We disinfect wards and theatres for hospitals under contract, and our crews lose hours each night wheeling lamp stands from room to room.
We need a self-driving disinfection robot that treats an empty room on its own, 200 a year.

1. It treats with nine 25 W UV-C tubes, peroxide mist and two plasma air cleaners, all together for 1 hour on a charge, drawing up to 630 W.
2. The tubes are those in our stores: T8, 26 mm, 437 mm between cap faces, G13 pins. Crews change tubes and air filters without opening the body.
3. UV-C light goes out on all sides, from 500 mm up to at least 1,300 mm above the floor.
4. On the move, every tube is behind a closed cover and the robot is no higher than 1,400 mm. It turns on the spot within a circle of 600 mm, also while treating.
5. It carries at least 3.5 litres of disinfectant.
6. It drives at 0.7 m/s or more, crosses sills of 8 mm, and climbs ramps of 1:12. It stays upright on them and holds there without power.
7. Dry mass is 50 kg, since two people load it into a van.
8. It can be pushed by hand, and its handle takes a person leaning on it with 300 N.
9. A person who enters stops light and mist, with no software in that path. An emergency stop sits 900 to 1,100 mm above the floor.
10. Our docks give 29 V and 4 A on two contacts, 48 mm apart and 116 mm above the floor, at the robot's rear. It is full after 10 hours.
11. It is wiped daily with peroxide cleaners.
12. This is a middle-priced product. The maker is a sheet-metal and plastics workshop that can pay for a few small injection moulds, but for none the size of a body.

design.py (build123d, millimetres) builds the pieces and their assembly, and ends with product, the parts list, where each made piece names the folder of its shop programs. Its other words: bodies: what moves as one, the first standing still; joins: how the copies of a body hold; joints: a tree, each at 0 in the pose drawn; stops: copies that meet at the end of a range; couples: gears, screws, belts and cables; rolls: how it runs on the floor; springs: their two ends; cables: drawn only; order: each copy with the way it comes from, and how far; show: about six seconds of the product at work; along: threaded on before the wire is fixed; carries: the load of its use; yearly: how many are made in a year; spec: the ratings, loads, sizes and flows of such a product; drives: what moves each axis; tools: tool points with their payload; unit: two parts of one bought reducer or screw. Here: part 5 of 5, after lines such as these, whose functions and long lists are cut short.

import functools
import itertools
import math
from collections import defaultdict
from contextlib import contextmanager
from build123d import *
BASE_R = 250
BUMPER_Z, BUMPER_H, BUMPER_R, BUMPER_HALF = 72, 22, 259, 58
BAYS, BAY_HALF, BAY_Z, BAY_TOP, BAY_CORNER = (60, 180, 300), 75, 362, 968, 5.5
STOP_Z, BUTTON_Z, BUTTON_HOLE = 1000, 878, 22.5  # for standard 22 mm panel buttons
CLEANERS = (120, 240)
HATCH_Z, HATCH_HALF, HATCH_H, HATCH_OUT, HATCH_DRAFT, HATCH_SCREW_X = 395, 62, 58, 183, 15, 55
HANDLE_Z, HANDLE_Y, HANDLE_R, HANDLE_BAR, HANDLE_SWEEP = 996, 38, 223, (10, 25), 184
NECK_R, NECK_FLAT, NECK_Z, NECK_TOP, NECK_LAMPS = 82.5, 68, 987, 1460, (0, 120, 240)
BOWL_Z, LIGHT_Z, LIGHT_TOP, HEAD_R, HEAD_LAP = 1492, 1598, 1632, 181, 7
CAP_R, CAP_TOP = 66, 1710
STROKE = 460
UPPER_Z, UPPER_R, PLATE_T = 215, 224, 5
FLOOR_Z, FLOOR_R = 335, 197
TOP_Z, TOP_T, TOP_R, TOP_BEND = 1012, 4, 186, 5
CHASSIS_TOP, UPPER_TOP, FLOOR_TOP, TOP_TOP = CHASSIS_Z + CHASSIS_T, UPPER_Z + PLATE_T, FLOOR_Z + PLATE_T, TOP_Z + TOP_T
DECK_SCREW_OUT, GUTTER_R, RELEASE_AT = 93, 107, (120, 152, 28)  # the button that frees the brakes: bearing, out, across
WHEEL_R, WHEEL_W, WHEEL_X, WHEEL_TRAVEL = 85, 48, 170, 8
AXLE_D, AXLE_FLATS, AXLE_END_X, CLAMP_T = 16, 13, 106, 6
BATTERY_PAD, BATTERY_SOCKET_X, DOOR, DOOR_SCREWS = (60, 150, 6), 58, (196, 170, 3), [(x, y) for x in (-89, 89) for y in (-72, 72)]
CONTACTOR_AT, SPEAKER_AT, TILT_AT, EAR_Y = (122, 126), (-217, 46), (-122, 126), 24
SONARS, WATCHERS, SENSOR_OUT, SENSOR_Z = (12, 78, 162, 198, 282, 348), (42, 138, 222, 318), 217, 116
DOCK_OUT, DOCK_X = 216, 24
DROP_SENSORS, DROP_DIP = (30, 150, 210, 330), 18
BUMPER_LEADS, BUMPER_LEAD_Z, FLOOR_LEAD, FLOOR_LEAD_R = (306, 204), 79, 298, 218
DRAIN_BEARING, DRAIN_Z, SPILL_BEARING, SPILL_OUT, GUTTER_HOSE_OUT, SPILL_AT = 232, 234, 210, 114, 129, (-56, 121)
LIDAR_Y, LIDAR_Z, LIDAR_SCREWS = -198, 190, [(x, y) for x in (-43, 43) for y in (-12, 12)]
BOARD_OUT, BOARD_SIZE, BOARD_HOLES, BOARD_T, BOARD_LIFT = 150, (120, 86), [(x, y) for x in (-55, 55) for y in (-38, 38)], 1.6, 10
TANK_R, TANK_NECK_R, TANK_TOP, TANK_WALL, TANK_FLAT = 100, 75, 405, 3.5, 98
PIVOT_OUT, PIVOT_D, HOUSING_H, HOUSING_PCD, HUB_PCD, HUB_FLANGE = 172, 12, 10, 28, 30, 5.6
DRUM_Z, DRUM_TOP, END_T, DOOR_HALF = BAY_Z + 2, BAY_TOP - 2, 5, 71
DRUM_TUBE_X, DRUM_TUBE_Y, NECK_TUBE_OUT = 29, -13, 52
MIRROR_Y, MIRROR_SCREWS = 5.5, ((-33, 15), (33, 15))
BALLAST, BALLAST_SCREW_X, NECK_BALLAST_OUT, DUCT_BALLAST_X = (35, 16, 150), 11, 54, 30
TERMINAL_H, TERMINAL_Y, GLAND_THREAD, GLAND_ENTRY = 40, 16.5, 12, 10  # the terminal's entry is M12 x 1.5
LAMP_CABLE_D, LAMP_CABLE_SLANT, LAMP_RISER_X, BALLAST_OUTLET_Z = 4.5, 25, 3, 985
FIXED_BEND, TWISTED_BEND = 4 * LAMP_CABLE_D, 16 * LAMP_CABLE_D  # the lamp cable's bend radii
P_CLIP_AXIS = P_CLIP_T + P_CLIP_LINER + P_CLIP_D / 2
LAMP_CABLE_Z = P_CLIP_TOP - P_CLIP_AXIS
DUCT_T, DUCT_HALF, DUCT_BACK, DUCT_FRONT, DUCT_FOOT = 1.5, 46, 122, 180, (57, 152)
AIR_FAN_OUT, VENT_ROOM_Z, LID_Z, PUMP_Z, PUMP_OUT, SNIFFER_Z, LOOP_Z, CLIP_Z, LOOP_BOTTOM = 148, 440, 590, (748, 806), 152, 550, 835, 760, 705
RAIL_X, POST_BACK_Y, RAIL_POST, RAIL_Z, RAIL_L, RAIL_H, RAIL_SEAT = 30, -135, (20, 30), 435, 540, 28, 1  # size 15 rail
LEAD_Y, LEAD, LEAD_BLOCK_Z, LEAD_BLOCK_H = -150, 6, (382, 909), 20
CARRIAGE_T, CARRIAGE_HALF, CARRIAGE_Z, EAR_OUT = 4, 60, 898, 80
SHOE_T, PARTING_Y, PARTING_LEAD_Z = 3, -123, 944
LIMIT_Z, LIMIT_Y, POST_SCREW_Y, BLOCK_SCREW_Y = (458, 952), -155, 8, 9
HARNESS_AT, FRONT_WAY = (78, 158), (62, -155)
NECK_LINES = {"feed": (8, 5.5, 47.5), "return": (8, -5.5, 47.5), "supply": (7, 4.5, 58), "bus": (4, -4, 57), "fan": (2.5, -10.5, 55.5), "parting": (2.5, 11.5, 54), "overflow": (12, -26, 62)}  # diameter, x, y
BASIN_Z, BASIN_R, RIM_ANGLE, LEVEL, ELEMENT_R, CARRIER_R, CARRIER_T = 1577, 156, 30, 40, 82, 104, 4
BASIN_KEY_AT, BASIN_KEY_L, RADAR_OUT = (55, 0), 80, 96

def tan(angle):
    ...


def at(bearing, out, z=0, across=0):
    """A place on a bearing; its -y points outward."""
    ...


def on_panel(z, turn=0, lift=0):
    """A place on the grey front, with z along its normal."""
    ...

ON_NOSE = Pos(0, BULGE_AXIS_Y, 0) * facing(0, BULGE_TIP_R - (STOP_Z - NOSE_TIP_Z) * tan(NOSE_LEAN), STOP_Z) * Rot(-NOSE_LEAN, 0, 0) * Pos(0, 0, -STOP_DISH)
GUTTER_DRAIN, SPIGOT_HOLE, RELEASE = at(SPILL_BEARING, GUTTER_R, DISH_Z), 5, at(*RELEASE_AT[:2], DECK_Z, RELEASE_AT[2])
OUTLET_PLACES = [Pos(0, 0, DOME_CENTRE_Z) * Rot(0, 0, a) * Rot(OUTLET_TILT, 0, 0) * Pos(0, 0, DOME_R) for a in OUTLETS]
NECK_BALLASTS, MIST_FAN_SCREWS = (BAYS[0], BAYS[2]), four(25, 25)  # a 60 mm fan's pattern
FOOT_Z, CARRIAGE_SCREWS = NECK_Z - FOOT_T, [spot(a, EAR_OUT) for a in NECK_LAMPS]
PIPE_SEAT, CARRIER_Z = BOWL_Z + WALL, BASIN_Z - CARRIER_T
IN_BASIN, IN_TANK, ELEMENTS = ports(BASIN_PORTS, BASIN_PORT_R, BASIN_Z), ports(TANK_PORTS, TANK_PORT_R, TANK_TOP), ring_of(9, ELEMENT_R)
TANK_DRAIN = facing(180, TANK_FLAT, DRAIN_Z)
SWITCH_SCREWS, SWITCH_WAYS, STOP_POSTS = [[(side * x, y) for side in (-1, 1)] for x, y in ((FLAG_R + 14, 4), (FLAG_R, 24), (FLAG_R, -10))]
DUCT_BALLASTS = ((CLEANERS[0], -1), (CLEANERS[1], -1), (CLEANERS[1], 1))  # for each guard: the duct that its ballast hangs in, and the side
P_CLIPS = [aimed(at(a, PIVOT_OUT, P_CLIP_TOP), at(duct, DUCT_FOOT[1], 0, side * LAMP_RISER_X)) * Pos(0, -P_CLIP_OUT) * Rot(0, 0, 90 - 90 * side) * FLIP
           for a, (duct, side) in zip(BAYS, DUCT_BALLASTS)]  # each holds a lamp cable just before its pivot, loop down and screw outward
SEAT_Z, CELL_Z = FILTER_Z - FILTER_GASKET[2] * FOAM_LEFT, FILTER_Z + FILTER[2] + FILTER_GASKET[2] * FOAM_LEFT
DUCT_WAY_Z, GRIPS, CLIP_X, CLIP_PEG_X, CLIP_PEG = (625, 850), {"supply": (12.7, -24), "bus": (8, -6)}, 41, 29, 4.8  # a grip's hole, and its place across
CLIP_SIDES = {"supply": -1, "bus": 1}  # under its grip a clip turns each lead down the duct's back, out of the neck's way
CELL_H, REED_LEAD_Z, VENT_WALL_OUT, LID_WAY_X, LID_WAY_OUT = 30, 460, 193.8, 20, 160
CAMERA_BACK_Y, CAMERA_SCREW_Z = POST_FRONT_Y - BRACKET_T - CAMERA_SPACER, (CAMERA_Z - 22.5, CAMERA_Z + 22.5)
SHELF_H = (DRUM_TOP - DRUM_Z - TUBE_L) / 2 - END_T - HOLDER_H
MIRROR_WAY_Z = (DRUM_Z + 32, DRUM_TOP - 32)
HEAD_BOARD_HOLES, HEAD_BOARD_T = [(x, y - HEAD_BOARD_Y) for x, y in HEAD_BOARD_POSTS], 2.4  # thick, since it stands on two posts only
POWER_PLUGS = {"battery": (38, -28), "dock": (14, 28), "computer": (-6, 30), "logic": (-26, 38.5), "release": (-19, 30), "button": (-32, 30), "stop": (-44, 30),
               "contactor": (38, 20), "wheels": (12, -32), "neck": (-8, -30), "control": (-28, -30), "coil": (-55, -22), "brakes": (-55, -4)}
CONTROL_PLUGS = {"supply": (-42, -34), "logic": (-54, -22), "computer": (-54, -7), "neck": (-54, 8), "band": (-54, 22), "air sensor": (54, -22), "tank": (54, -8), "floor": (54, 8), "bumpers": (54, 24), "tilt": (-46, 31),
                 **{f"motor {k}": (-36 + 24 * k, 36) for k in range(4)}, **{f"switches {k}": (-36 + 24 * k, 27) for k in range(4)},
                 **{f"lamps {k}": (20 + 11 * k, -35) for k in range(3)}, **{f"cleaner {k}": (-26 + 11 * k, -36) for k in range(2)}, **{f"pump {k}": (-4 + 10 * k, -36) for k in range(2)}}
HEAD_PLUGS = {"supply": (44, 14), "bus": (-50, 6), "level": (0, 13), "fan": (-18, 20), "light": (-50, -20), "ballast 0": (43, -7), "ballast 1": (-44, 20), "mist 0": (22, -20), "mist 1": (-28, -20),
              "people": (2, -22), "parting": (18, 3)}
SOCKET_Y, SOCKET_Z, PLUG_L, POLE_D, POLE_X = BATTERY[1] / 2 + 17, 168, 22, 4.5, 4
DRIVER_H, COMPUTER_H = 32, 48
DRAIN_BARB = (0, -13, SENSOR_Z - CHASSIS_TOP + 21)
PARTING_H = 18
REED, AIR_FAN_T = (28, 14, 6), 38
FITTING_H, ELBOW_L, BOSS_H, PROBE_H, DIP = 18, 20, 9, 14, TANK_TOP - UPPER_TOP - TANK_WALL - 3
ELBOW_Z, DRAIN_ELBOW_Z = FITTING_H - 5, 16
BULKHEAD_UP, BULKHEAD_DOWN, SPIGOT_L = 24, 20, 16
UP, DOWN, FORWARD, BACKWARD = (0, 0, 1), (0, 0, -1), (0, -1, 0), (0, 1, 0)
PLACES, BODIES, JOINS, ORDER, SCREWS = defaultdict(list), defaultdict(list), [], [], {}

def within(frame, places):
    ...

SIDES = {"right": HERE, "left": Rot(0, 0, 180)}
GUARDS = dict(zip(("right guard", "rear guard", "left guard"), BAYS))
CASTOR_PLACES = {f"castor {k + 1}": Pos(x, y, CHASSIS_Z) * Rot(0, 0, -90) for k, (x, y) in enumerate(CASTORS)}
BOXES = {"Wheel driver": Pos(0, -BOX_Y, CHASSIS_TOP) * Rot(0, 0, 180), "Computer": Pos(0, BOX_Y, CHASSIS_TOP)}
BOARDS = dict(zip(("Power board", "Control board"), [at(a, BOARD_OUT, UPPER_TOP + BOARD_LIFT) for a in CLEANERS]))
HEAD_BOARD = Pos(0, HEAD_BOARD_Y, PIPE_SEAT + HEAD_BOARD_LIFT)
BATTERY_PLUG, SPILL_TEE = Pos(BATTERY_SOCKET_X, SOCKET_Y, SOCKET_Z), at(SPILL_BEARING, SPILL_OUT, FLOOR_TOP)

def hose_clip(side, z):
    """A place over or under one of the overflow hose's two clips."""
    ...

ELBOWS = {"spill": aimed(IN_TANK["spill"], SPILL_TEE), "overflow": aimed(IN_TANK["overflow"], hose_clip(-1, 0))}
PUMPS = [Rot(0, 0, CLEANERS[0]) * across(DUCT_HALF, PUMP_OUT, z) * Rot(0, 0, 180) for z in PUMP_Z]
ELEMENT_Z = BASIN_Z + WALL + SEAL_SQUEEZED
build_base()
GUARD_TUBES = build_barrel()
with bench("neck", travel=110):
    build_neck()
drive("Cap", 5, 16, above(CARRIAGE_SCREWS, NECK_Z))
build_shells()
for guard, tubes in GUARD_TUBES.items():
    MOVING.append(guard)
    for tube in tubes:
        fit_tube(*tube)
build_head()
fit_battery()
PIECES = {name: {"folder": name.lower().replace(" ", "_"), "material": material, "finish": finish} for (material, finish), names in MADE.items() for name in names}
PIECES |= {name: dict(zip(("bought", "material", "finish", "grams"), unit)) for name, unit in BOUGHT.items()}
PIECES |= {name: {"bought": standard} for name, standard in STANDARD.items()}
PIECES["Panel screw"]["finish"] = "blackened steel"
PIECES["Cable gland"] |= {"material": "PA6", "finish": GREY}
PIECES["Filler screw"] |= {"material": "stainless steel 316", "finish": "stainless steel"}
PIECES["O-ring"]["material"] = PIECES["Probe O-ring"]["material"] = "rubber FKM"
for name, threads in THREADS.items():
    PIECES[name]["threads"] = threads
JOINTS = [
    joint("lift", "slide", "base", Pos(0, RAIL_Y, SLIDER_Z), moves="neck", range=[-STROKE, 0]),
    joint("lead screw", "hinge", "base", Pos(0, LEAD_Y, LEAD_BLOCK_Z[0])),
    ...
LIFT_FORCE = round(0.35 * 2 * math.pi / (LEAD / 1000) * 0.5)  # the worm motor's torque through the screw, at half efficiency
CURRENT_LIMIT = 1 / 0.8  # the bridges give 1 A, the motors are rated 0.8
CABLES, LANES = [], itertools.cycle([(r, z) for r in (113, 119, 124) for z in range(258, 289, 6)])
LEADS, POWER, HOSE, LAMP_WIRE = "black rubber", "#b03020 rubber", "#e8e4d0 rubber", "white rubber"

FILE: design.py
def cable(d, finish, *way):
    """A run through corners, each rounded at over three diameters; a name among them says which body carries the rest, a number its bend radius."""
    body, radius, corners, through = "base", 3.4 * d, [], []
    for item in way:
        if isinstance(item, str):
            body = item
        elif isinstance(item, (int, float)):
            radius = item
        else:
            corners.append((body, radius, item.position if isinstance(item, Location) else Vector(item)))
    legs = [(b - a).normalized() for (*_, a), (*_, b) in zip(corners, corners[1:])]
    for (body, radius, p), before, after in zip(corners, legs[:1] + legs, legs + legs[-1:]):
        reach = radius * tan(before.get_angle(after) / 2)
        for q, heading in ((p - before * reach, before), (p + after * reach, after)) if reach > 0.5 else ((p, after),):
            through.append([body, [round(v, 2) for v in q], [round(v, 3) for v in heading]])
    CABLES.append({"d": d, "finish": finish, "through": through})


def plug(board, name):
    frame, plugs = {"power": (BOARDS["Power board"], POWER_PLUGS), "control": (BOARDS["Control board"], CONTROL_PLUGS), "head": (HEAD_BOARD, HEAD_PLUGS)}[board]
    return (frame * Pos(*plugs[name], HEAD_BOARD_T if board == "head" else BOARD_T)).position


def round_tank(start, end):
    """Up from a plug, round the tank in the next free lane, and to the corner over or under the end."""
    (r, z), (x, y, *_) = next(LANES), tuple(end.position if isinstance(end, Location) else end)
    first = math.degrees(math.atan2(start.X, -start.Y))
    sweep = (math.degrees(math.atan2(x, -y)) - first + 180) % 360 - 180
    lead, tail = math.copysign(28, sweep), math.copysign(5 if math.hypot(x, y) > 150 else 24, sweep)
    count = math.ceil(abs(sweep - lead - tail) / 36)
    lane = [at(first + lead + (sweep - lead - tail) * k / count, r, z) for k in range(count + 1)] if abs(sweep) > 62 else []
    return [start, (start.X, start.Y, z), *lane, (x, y, z)]


def wire(d, finish, board, name, *way):
    """A cable from a plug on one of the two boards under the bay floor."""
    cable(d, finish, *round_tank(plug(board, name), way[0]), *way)


def socket_of(box, k, rise):
    """A socket on top of the driver or the computer, and the corner above it."""
    p = BOXES[box] * Pos(24 * k, -24, 6 + (COMPUTER_H if box == "Computer" else DRIVER_H))
    return [p * Pos(0, 0, rise), p]


def riser(a, side, z, shift=(0, 0)):
    """A place in one of the four harness ways beside the air ducts."""
    return at(a, HARNESS_AT[1] + shift[1], z, side * (HARNESS_AT[0] + shift[0]))


def wire_base():
    for x in (BATTERY_SOCKET_X - 6, BATTERY_SOCKET_X + 6):  # 6 mm2 each, with slack to draw the plug
        wire(5.5, POWER, "power", "battery", (x, 124, 206), (x, 195, 206), (x, 195, SOCKET_Z), (x, SOCKET_Y + PLUG_L, SOCKET_Z))
    for y, terminal in ((116, -9), (130, 9)):
        wire(6, POWER, "power", "contactor", (32, y, 153), (CONTACTOR_AT[0] + terminal, CONTACTOR_AT[1], 153), (CONTACTOR_AT[0] + terminal, CONTACTOR_AT[1], CHASSIS_TOP + 56))
    wire(3, LEADS, "power", "coil", (40, 114, 140), (88, 120, 140), (88, 126, 100), (CONTACTOR_AT[0] - 19, CONTACTOR_AT[1], 100))
    wire(5, POWER, "power", "dock", (36, 130, 170), (0, DOCK_OUT + 16, 170), (0, DOCK_OUT + 16, SENSOR_Z + 14))
    wire(4, POWER, "power", "computer", (24, 126, 190), *socket_of("Computer", 1, 30))
    wire(8, POWER, "power", "wheels", (42, -117, 200), *socket_of("Wheel driver", 0, 30))
    wire(4, LEADS, "control", "computer", (-24, 126, 190), *socket_of("Computer", -1, 30))
    cable(4, LEADS, *socket_of("Computer", 2, 24)[::-1], (94, 100, 152), (94, -100, 152), *socket_of("Wheel driver", -1, 40))
    cable(4, LEADS, *socket_of("Computer", -2, 40)[::-1], (-94, 100, 168), (-94, -100, 168), (0, -145, 203), (0, LIDAR_Y + 25, 203))
    cable(2.5, LEADS, *socket_of("Computer", -2, 14)[::-1], (-203, 108, 142), (*SPEAKER_AT, 142), (*SPEAKER_AT, CHASSIS_TOP + 20))
    p = plug("control", "tilt")
    cable(2.5, LEADS, p, (p.X, p.Y, 246), (-67, 115, 246), (-67, 115, 118), (*TILT_AT, 118), (*TILT_AT, CHASSIS_TOP + 18))
    for name, side in (("right", 1), ("left", -1)):  # the leads come down to the axle from above, clear of the chassis plate
        into_axle = lambda x, z: (name + " axle", (side * x, 0, 136), (side * x, 0, WHEEL_R + z), (side * (AXLE_END_X + 20), 0, WHEEL_R + z))
        cable(6, LEADS, *socket_of("Wheel driver", -2 * side, 24)[::-1], (side * 94, -112, 136), *into_axle(85, -1.3))
        wire(2.5, LEADS, "power", "brakes", (side * 48, -112, 146), (side * 88, -112, 146), *into_axle(94, 3.1))
    top = lambda a, z, x=0: at(a, SENSOR_OUT + 16, SENSOR_Z + 11 + z, x)
    chain = sorted(SONARS + WATCHERS + DROP_SENSORS, key=lambda a: (a - 190) % 360)
    wire(3, LEADS, "control", "band", (-40, 128, 180), top(chain[0], 53, -4), top(chain[0], 0, -4))
    for a, b in zip(chain, chain[1:]):
        cable(3, LEADS, top(a, 0, 4), top(a, 14, 4), top(a + (b - a) % 360 / 2, 14), top(b, 14, -4), top(b, 0, -4))
    for a, way in zip(BUMPER_LEADS, ((-48, -116), (-34, 116))):
        wire(3, LEADS, "control", "bumpers", (*way, 150), at(a, 222, 150), at(a, 222, BUMPER_LEAD_Z), at(a, BASE_R - 1, BUMPER_LEAD_Z))
    wire(3, LEADS, "control", "floor", (-42, -120, 160), at(FLOOR_LEAD, FLOOR_LEAD_R, 160), at(FLOOR_LEAD, FLOOR_LEAD_R, 19), at(FLOOR_LEAD, FLOOR_LEAD_R + 11.5, 19))
    cable(7, POWER, *round_tank(plug("power", "control"), plug("control", "supply")), plug("control", "supply"))
    cable(4, POWER, *round_tank(plug("power", "logic"), plug("control", "logic")), plug("control", "logic"))


def lay_drains():
    """What a full tank can't take, and what falls into the deck's gutter, runs out under the chassis; the spill hose is the tank's vent too."""
    (x, y, _), z, outlet = SPILL_TEE.position, TANK_TOP + ELBOW_Z, Pos(*SPILL_AT, CHASSIS_TOP + BULKHEAD_UP)
    cable(12, HOSE, ELBOWS["spill"] * Pos(0, -ELBOW_L, ELBOW_Z), (x, y, z), SPILL_TEE * Pos(0, 0, BULKHEAD_UP))
    cable(12, HOSE, SPILL_TEE * Pos(0, 0, -BULKHEAD_DOWN), (x, y, 305), (*SPILL_AT, 255), outlet)
    cable(8, HOSE, GUTTER_DRAIN * Pos(0, 0, -SPIGOT_L), at(SPILL_BEARING, GUTTER_R, 985), at(SPILL_BEARING, GUTTER_HOSE_OUT, 930), at(SPILL_BEARING, GUTTER_HOSE_OUT, FLOOR_TOP + BULKHEAD_UP))
    start, end = (TANK_DRAIN * Pos(0, -ELBOW_L, DRAIN_ELBOW_Z)).position, (at(DRAIN_BEARING, SENSOR_OUT, CHASSIS_TOP) * Pos(DRAIN_BARB)).position
    cable(8, HOSE, start, (start.X, start.Y, 182), (-26, 166, 176), (end.X, end.Y, 170), end)


def lay_lamp_cable(name, pivot, duct, side, clip):
    """Robot cable for torsion of 360 degrees a metre each way, 7 x 0.25 mm2, ETFE cores in a UV-proof jacket. Only the P-clip on the top plate and the gland at the drum's foot hold it:
    it turns freely in the bushes of pivot and mirror and hangs untied behind the mirror, so the drum's whole height takes the guard's half turn."""
    out, x, way_z = DUCT_FOOT[1], side * LAMP_RISER_X, MIRROR_WAY_Z[1]
    through_mirror = [pivot * Pos(0, y, way_z + (MIRROR_Y - y) / tan(LAMP_CABLE_SLANT)) for y in (0, TERMINAL_Y)]
    cable(LAMP_CABLE_D, LAMP_WIRE, FIXED_BEND, at(duct, out, BALLAST_OUTLET_Z, side * (DUCT_BALLAST_X - BALLAST[1] / 2)), at(duct, out, BALLAST_OUTLET_Z, x), at(duct, out, LAMP_CABLE_Z, x),
          clip * Pos(0, 0, P_CLIP_AXIS), pivot * Pos(0, 0, LAMP_CABLE_Z), name, TWISTED_BEND, *through_mirror, pivot * Pos(0, TERMINAL_Y, DRUM_Z + END_T + TERMINAL_H - GLAND_ENTRY))

def wire_barrel():
    x, y = FRONT_WAY
    wire(4, LEADS, "power", "stop", (x + 5, y - 3, 925), (48, -176, 945), (14, -172, 962), ON_NOSE * Pos(0, 0, -48), ON_NOSE * Pos(0, 0, -34))
    wire(4, LEADS, "power", "button", (x + 5, y + 3, 850), (30, -184, 876), on_panel(BUTTON_Z, 0, -46), on_panel(BUTTON_Z, 0, -26))
    wire(3, LEADS, "power", "release", riser(CLEANERS[0], 1, DUCT_WAY_Z[1], (3, -5)), at(*RELEASE_AT[:2], DUCT_WAY_Z[1], RELEASE_AT[2]), RELEASE * Pos(0, 0, -26))
    start = socket_of("Computer", 0, 30)
    cable(4, LEADS, *start[::-1], (12, 130, 200), *round_tank(Vector(12, 130), FRONT_WAY)[1:-1], (x, y + 6, 290), (x, y + 6, 570), (50, -152, 600), (50, -155, 625), (46, -200, 625), (12.5, CAMERA_BACK_Y - 13, 625))
    for k, z in enumerate(LIMIT_Z):
        wire(3, LEADS, "control", "switches 3", (x - 4, y - 3 + 6 * k, z - 50), (x, LIMIT_Y + 10, z - 25), (x, LIMIT_Y + 10, z), (RAIL_X + RAIL_POST[0] / 2 + 8, LIMIT_Y + 10, z))
    wire(4, LEADS, "control", "motor 3", (-22, LEAD_Y, FLOOR_Z - 37))
    for k, (name, a) in enumerate(GUARDS.items()):
        pivot = at(a, PIVOT_OUT)
        wire(4, LEADS, "control", f"motor {k}", at(a, PIVOT_OUT - 32, 231), at(a, PIVOT_OUT - 15, 231))
        for u, v in SWITCH_WAYS:
            wire(3, LEADS, "control", f"switches {k}", pivot * Pos(u, v + 1, FLOOR_TOP + 4), pivot * Pos(u, SWITCH_SCREWS[0][1] + 7, FLOOR_TOP + 4))
        (duct, side), out = DUCT_BALLASTS[k], DUCT_FOOT[1]
        u, z = side * DUCT_BALLAST_X, DUCT_WAY_Z[1] - 5
        wire(4, LAMP_WIRE, "control", f"lamps {k}", riser(duct, side, z, (3, -5)), at(duct, out, z, u), at(duct, out, TOP_Z - BALLAST[2], u))
        lay_lamp_cable(name, pivot, duct, side, P_CLIPS[k])
        for side in (-1, 1):
            u, (low, high), reach = side * DRUM_TUBE_X, MIRROR_WAY_Z, END_T + SHELF_H
            cable(2.5, LAMP_WIRE, name, *within(pivot, [(side * BALLAST[0] / 2, TERMINAL_Y, low), (u, TERMINAL_Y, low), (u, DRUM_TUBE_Y, low), (u, DRUM_TUBE_Y, DRUM_Z + reach)]))
            cable(2.5, LAMP_WIRE, name, *within(pivot, [(side * 13, TERMINAL_Y, DRUM_Z + END_T + TERMINAL_H), (side * 13, TERMINAL_Y, 440), (u, TERMINAL_Y, 480), (u, TERMINAL_Y, high),
                                                        (u, DRUM_TUBE_Y, high), (u, DRUM_TUBE_Y, DRUM_TOP - reach)]))
    low = DUCT_WAY_Z[0]
    through_lid = lambda a, x, z, deep: (at(a, LID_WAY_OUT, low, x), at(a, LID_WAY_OUT, z, x), at(a, DUCT_BACK + DUCT_T + deep, z, x))
    for k, a in enumerate(CLEANERS):
        wire(2.5, LEADS, "control", f"cleaner {k}", at(a, AIR_FAN_OUT, FLOOR_Z - 12, 54), at(a, AIR_FAN_OUT, FLOOR_Z - 12, 40))
        wire(4, LEADS, "control", f"cleaner {k}", riser(a, 1, low, (-4, -4)), *through_lid(a, LID_WAY_X, CELL_Z + 90, 16))
        cable(2.5, LEADS, at(a, DUCT_BACK - 3, HATCH_Z + REED[1] / 2), at(a, DUCT_BACK - 3, 415), at(a, 110, 440), at(a, 110, REED_LEAD_Z), at(a, DUCT_BACK + DUCT_T, REED_LEAD_Z))
        wire(3, LEADS, "control", f"pump {k}", riser(CLEANERS[0], 1, low + 5, (2, 4 * k)), *within(Rot(0, 0, CLEANERS[0]), [(-10 - 5 * k, -PUMP_OUT, low + 5), (-10 - 5 * k, -PUMP_OUT, PUMP_Z[k]), (2, -PUMP_OUT, PUMP_Z[k])]))
    a = CLEANERS[1]
    wire(3, LEADS, "control", "air sensor", riser(a, 1, low, (-2, 4)), at(a, 152, low, 34), *through_lid(a, -LID_WAY_X, SNIFFER_Z + 16, 24))
    wire(3, LEADS, "control", "tank", riser(a, 1, 442, (-4, 0)), at(a, 110, 442, 55), IN_TANK["probe"] * Pos(0, 0, 442 - TANK_TOP), IN_TANK["probe"] * Pos(0, 0, BOSS_H + PROBE_H))


def wire_neck():
    """Each line hangs in a loop from the barrel to the neck's foot; with the neck down, the loops still hang clear of the tank's fittings."""
    a, low = CLEANERS[0], DUCT_WAY_Z[0]
    rise = lambda p, z: (p.X, p.Y, z)

    def up_to_basin(line, bottom):
        (_, x, y), port = NECK_LINES[line], IN_BASIN[line].position
        return (x, y, bottom), "neck", (x, y, 1509), rise(port, 1545), rise(port, BASIN_Z - FITTING_H)

    for finish, board, line, shift in ((POWER, "power", "supply", (-3, -2)), (LEADS, "control", "bus", (2, 4))):
        (d, x, y), p, u = NECK_LINES[line], plug("head", line), GRIPS[line][1]
        to_plug = [(x, y, p.Z + 3), (p.X - 2, 30, p.Z + 3), (p.X - 2, p.Y + 30, p.Z + 3), rise(p, p.Z + 3)] if line == "supply" else [(x, y, p.Z + 14), (-60, 8, p.Z + 14), rise(p, p.Z + 14), p]
        bow = [at(a, DUCT_BACK - 3 - 3.4 * d, z, u) for z in (LOOP_Z, LOOP_Z - 5 * d)]
        clip = [at(a, DUCT_BACK - 1.2 - d / 2, z, CLIP_SIDES[line] * (2 * CLIP_PEG_X - CLIP_X)) for z in (CLIP_Z + 16, LOOP_BOTTOM)]
        wire(d, finish, board, "neck", riser(a, -1, low, shift), at(a, 156, low, u), at(a, 156, LOOP_Z, u), *bow, *clip, (x, y, LOOP_BOTTOM), "neck", *to_plug)
    for k, (line, pump) in enumerate(zip(("feed", "return"), PUMPS)):  # the lower pump feeds the basin, the upper one empties it
        lower, upper = [[(pump * Pos(x, y, 12)).position for y in (-22, -54 - x / 2 - 17 * k)] for x in (-8, 8)]
        port, bottom = IN_TANK[line].position, 700 + 15 * k
        cable(8, HOSE, *lower, rise(lower[1], 452), rise(port, 452), rise(port, TANK_TOP + FITTING_H))
        cable(8, HOSE, *upper, rise(upper[1], bottom), *up_to_basin(line, bottom))
    elbow = (ELBOWS["overflow"] * Pos(0, -ELBOW_L, ELBOW_Z)).position  # what is poured in runs on to the tank; the loop is its trap
    cable(12, HOSE, elbow, hose_clip(-1, elbow.Z), hose_clip(-1, CLIP_Z + 48), hose_clip(1, CLIP_Z + 48), hose_clip(1, 700), *up_to_basin("overflow", 700))
    for k, a in enumerate(NECK_BALLASTS):
        p, top = plug("head", f"ballast {k}"), NECK_Z + BALLAST[2]
        cable(3, LAMP_WIRE, "neck", p, rise(p, 1540), at(a, 48, 1540, 8 - 16 * k), at(a, 50, top, 8 - 16 * k))
    for a, lamp, x in ((60, 0, -7), (60, 120, 2), (300, 240, 0)):
        cable(2.5, LAMP_WIRE, "neck", at(a, NECK_BALLAST_OUT, top, x), at(a, NECK_BALLAST_OUT, 1508, x), at(lamp, NECK_TUBE_OUT, 1508), at(lamp, NECK_TUBE_OUT, NECK_TOP))
        cable(2.5, LAMP_WIRE, "neck", at(a, NECK_BALLAST_OUT, NECK_Z, x / 5), at(a, NECK_BALLAST_OUT, 964, x / 5), at(lamp, NECK_TUBE_OUT, 964), at(lamp, NECK_TUBE_OUT, NECK_Z))
    p = plug("head", "fan")
    d, x, y = NECK_LINES["fan"]
    cable(d, LEADS, "neck", p, rise(p, 1538), (-42, 0, 1538), (x, y, 1538), (x, y, FOOT_Z - 14), (x - 8, 30, FOOT_Z - 14))
    p = plug("head", "parting")
    d, x, y = NECK_LINES["parting"]
    cable(d, LEADS, "neck", p, rise(p, 1547), (36, -10, 1547), (34, 22, 1538), (x, y, 1538), (x, y, PARTING_LEAD_Z), (0, -80, PARTING_LEAD_Z), (0, PARTING_Y, PARTING_LEAD_Z),
          (0, PARTING_Y, CARRIAGE_Z + CARRIAGE_T + PARTING_H))
    round_head = lambda r, z, *bearings: [at(a, r, z) for a in bearings]  # the long way round, so that basin and dome are plugged in while they are held 150 higher
    p, probe = plug("head", "level"), IN_BASIN["probe"] * Pos(0, 0, -BOSS_H - PROBE_H + 4)
    cable(3, LEADS, "neck", p, rise(p, 1550), *round_head(104, 1550, 340, 310, 280, 250), probe * Pos(0, -7))
    p = plug("head", "light")
    cable(3, LEADS, "neck", p, rise(p, 1546), at(316, 125, 1556), at(316, 162, 1600), *round_head(166, 1604, 350, 20, 50), at(80, 165, 1615), at(80, HEAD_R - 2, 1615))
    radar = lambda a, z, x=0: at(a, RADAR_OUT + 13.5, CARRIER_Z - 20 - z, x)
    p = plug("head", "people")
    cable(3, LEADS, "neck", p, rise(p, 1546), *round_head(122, 1546, 20, 50, 80, 110, 140), radar(BAYS[1], 11, -6), radar(BAYS[1], 0, -6))
    for a in BAYS[1:]:
        cable(3, LEADS, "neck", radar(a, 0, 6), radar(a, 11, 6), *round_head(116, 1542, a + 30, a + 60, a + 90), radar(a + 120, 11, -6), radar(a + 120, 0, -6))
    element = lambda a, z, x=0: at(a, ELEMENT_R, ELEMENT_Z - 22 - z, x)
    for k, (chain, way) in enumerate(((range(160, 0, -40), (40, 75, 110, 140)), (range(200, 400, 40), (315, 285, 255, 225)))):
        p, x = plug("head", f"mist {k}"), 8 * k - 4
        cable(4, POWER, "neck", p, rise(p, 1545), *round_head(104, 1541, *way), element(chain[0], 17, -x), element(chain[0], 0, -x))
        for a, b in zip(chain, chain[1:]):
            cable(4, POWER, "neck", element(a, 0, x), element(a, 15, x), element(b, 15, -x), element(b, 0, -x))


wire_base()
lay_drains()
wire_barrel()
wire_neck()

product = {
    "name": "Hospital disinfection robot",
    "yearly": 200,
    "pieces": PIECES,
    "bodies": dict(BODIES),
    "joins": JOINS,
    "joints": JOINTS,
    "stops": [{"joint": "lift", "at": 0, "between": ["Carriage-1", "Lift buffer-1"]}, {"joint": "lift", "at": -STROKE, "between": ["Lead nut-1", "Buffer washer-1"]},
              *[{"joint": side + " axle", "at": WHEEL_TRAVEL, "between": [f"Axle block-{k + 1}", f"Spring post-{2 * k + 1}"]} for k, side in enumerate(SIDES)]],
    "couples": [{"follows": "lead screw", "drive": "lift", "ratio": -360 / LEAD, "between": ["Lead screw-1", "Lead nut-1"], "unit": True}],
    "springs": [{"copy": f"Wheel spring-{k + 1}", "from": [("right axle", "left axle")[k // 2], tuple(p.position)], "to": ["base", (p.position.X, p.position.Y, UPPER_Z)]}
                for k, p in enumerate(PLACES["Wheel spring"])],
    "rolls": {"along": FORWARD, "wheels": [*[[side + " wheel", f"Hub motor tyre-{k + 1}"] for k, side in enumerate(SIDES)],
                                           *[[name + " wheel", f"Castor wheel-{k + 1}"] for k, name in enumerate(CASTOR_PLACES)]]},
    "drives": [*[{"joint": side + " wheel", "by": [f"Hub motor stator-{k + 1}", f"Hub motor rotor-{k + 1}"], "rated": 5, "peak": 15, "speed": 540, "brake": True} for k, side in enumerate(SIDES)],
               {"joint": "lift", "by": ["Lift motor-1", "Lift motor shaft-1"], "rated": LIFT_FORCE, "peak": round(LIFT_FORCE * CURRENT_LIMIT), "speed": 20,
                "brake": True},  # it has no brake of its own: the worm locks itself
               *[{"joint": name, "by": [f"Guard motor-{k + 1}", f"Guard motor shaft-{k + 1}"], "rated": 3, "peak": 3, "speed": 50} for k, name in enumerate(GUARDS)]],
    "tools": [{"on": "Basin-1", "at": (0, 0, BASIN_Z + 20), "payload_kg": 1.8}],  # the liquid over the mist elements, up to the overflow
    # Rails: BATTERY 25.6 V, 40 A, from the pack's plug, which is also the isolator, to the power board; the dock charges it at 4 A through a fuse and a diode.
    #   SWITCHED 25.6 V behind the 50 A contactor, in three outlets: wheel driver 25 A, control board 15 A, head board 15 A. Both boards fuse their branches.
    #   ON 25.6 V, 3 A, behind the power button; from it 12 V 3 A (power board) for computer and lidar, and 5 V 1 A and 3.3 V (control board) for logic and sensors.
    #   The head board makes its own 5 V.
    # Stop button: both its contacts in a row feed SAFE (plug "stop"), which alone feeds the contactor's coil ("coil") and the two wheel brakes ("brakes"). Pressed, it cuts wheels, lift,
    #   guards, lamps, mist and plasma, and the brakes' springs close. The control board switches the return of each (RUN, FREE), so it can stop too, and waits for a reset after a stop.
    #   Held down, the button on the deck ("release") frees the brakes from the battery, for pushing by hand.
    # Hub motors with Hall sensors and encoders: the wheel driver, by the leads through the axles. The driver, lidar, camera and speaker hang on the computer.
    # Guard motors and lift motor with their encoders: four bridges limited to 1 A on the control board, plugs "motor 0" to "motor 3"; end switches: "switches 0" to "switches 3".
    #   The tilt switch ("tilt") enables the lift's bridge upward, so the neck rises only on a level floor; it can always come down.
    #   The guards close at reduced voltage, and turn back when the encoder lags. What holds the head up parts the carriage from its nut, and the switch there ("parting") turns the lift back.
    # People: the three radars' contacts in a row ("people") feed CLEAR, and CLEAR the coil of one relay on each board, ahead of all ballasts and the mist; no program lies in that path.
    # Control board outputs: barrel ballasts "lamps 0" to "lamps 2", fan and plasma cell "cleaner 0" and "cleaner 1", "pump 0" and "pump 1", floor light "floor".
    #   Inputs: sonars, people and drop sensors "band" and "air sensor" (RS485), "bumpers" with their end resistors, level probe "tank"; CAN to the computer.
    #   Each drawer's reed switch lies in its plasma cell's interlock input.
    # Head board, fed by the "neck" cables of both boards in a hanging loop: "mist 0", "mist 1", "ballast 0", "ballast 1", "fan", "light", and the basin's "level".
    "cables": CABLES,
    "order": ORDER,
    "carries": [{"on": ["Tank-1"], "newtons": 45}, {"on": ["Handle-1"], "newtons": 70, "way": FORWARD}],  # a full tank; pushed by hand
    "spec": {"size": [2 * BASE_R, 2 * BUMPER_R, CAP_TOP], "grams": 50000, "volts": 25.6, "watts": 630, "run_hours": 1,
             "loads": [{"on": "Handle-1", "newtons": 300, "way": DOWN, "at": (0, HANDLE_Y + HANDLE_R, HANDLE_Z)}],  # leant on
             "flows": [{"of": "air", "bar": 0.001, "in": (0, 0, NECK_Z + 10), "out": tuple((OUTLET_PLACES[0] * Pos(0, 0, 3)).position), "bore": 7}],  # carries the mist
             "hot": {f"Mist element-{k + 1}": 50 for k in range(len(PLACES["Mist element"]))}},  # piezo discs under the liquid, no heaters
    "show": [{"move": {"lift": -STROKE, **dict.fromkeys(GUARDS, 180)}, "seconds": 1.5}, {"move": {"roll": 600}, "seconds": 1.5},
             {"move": {"lift": 0, **dict.fromkeys(GUARDS, 0)}, "seconds": 2}, {"light": True, "seconds": 1}],
}
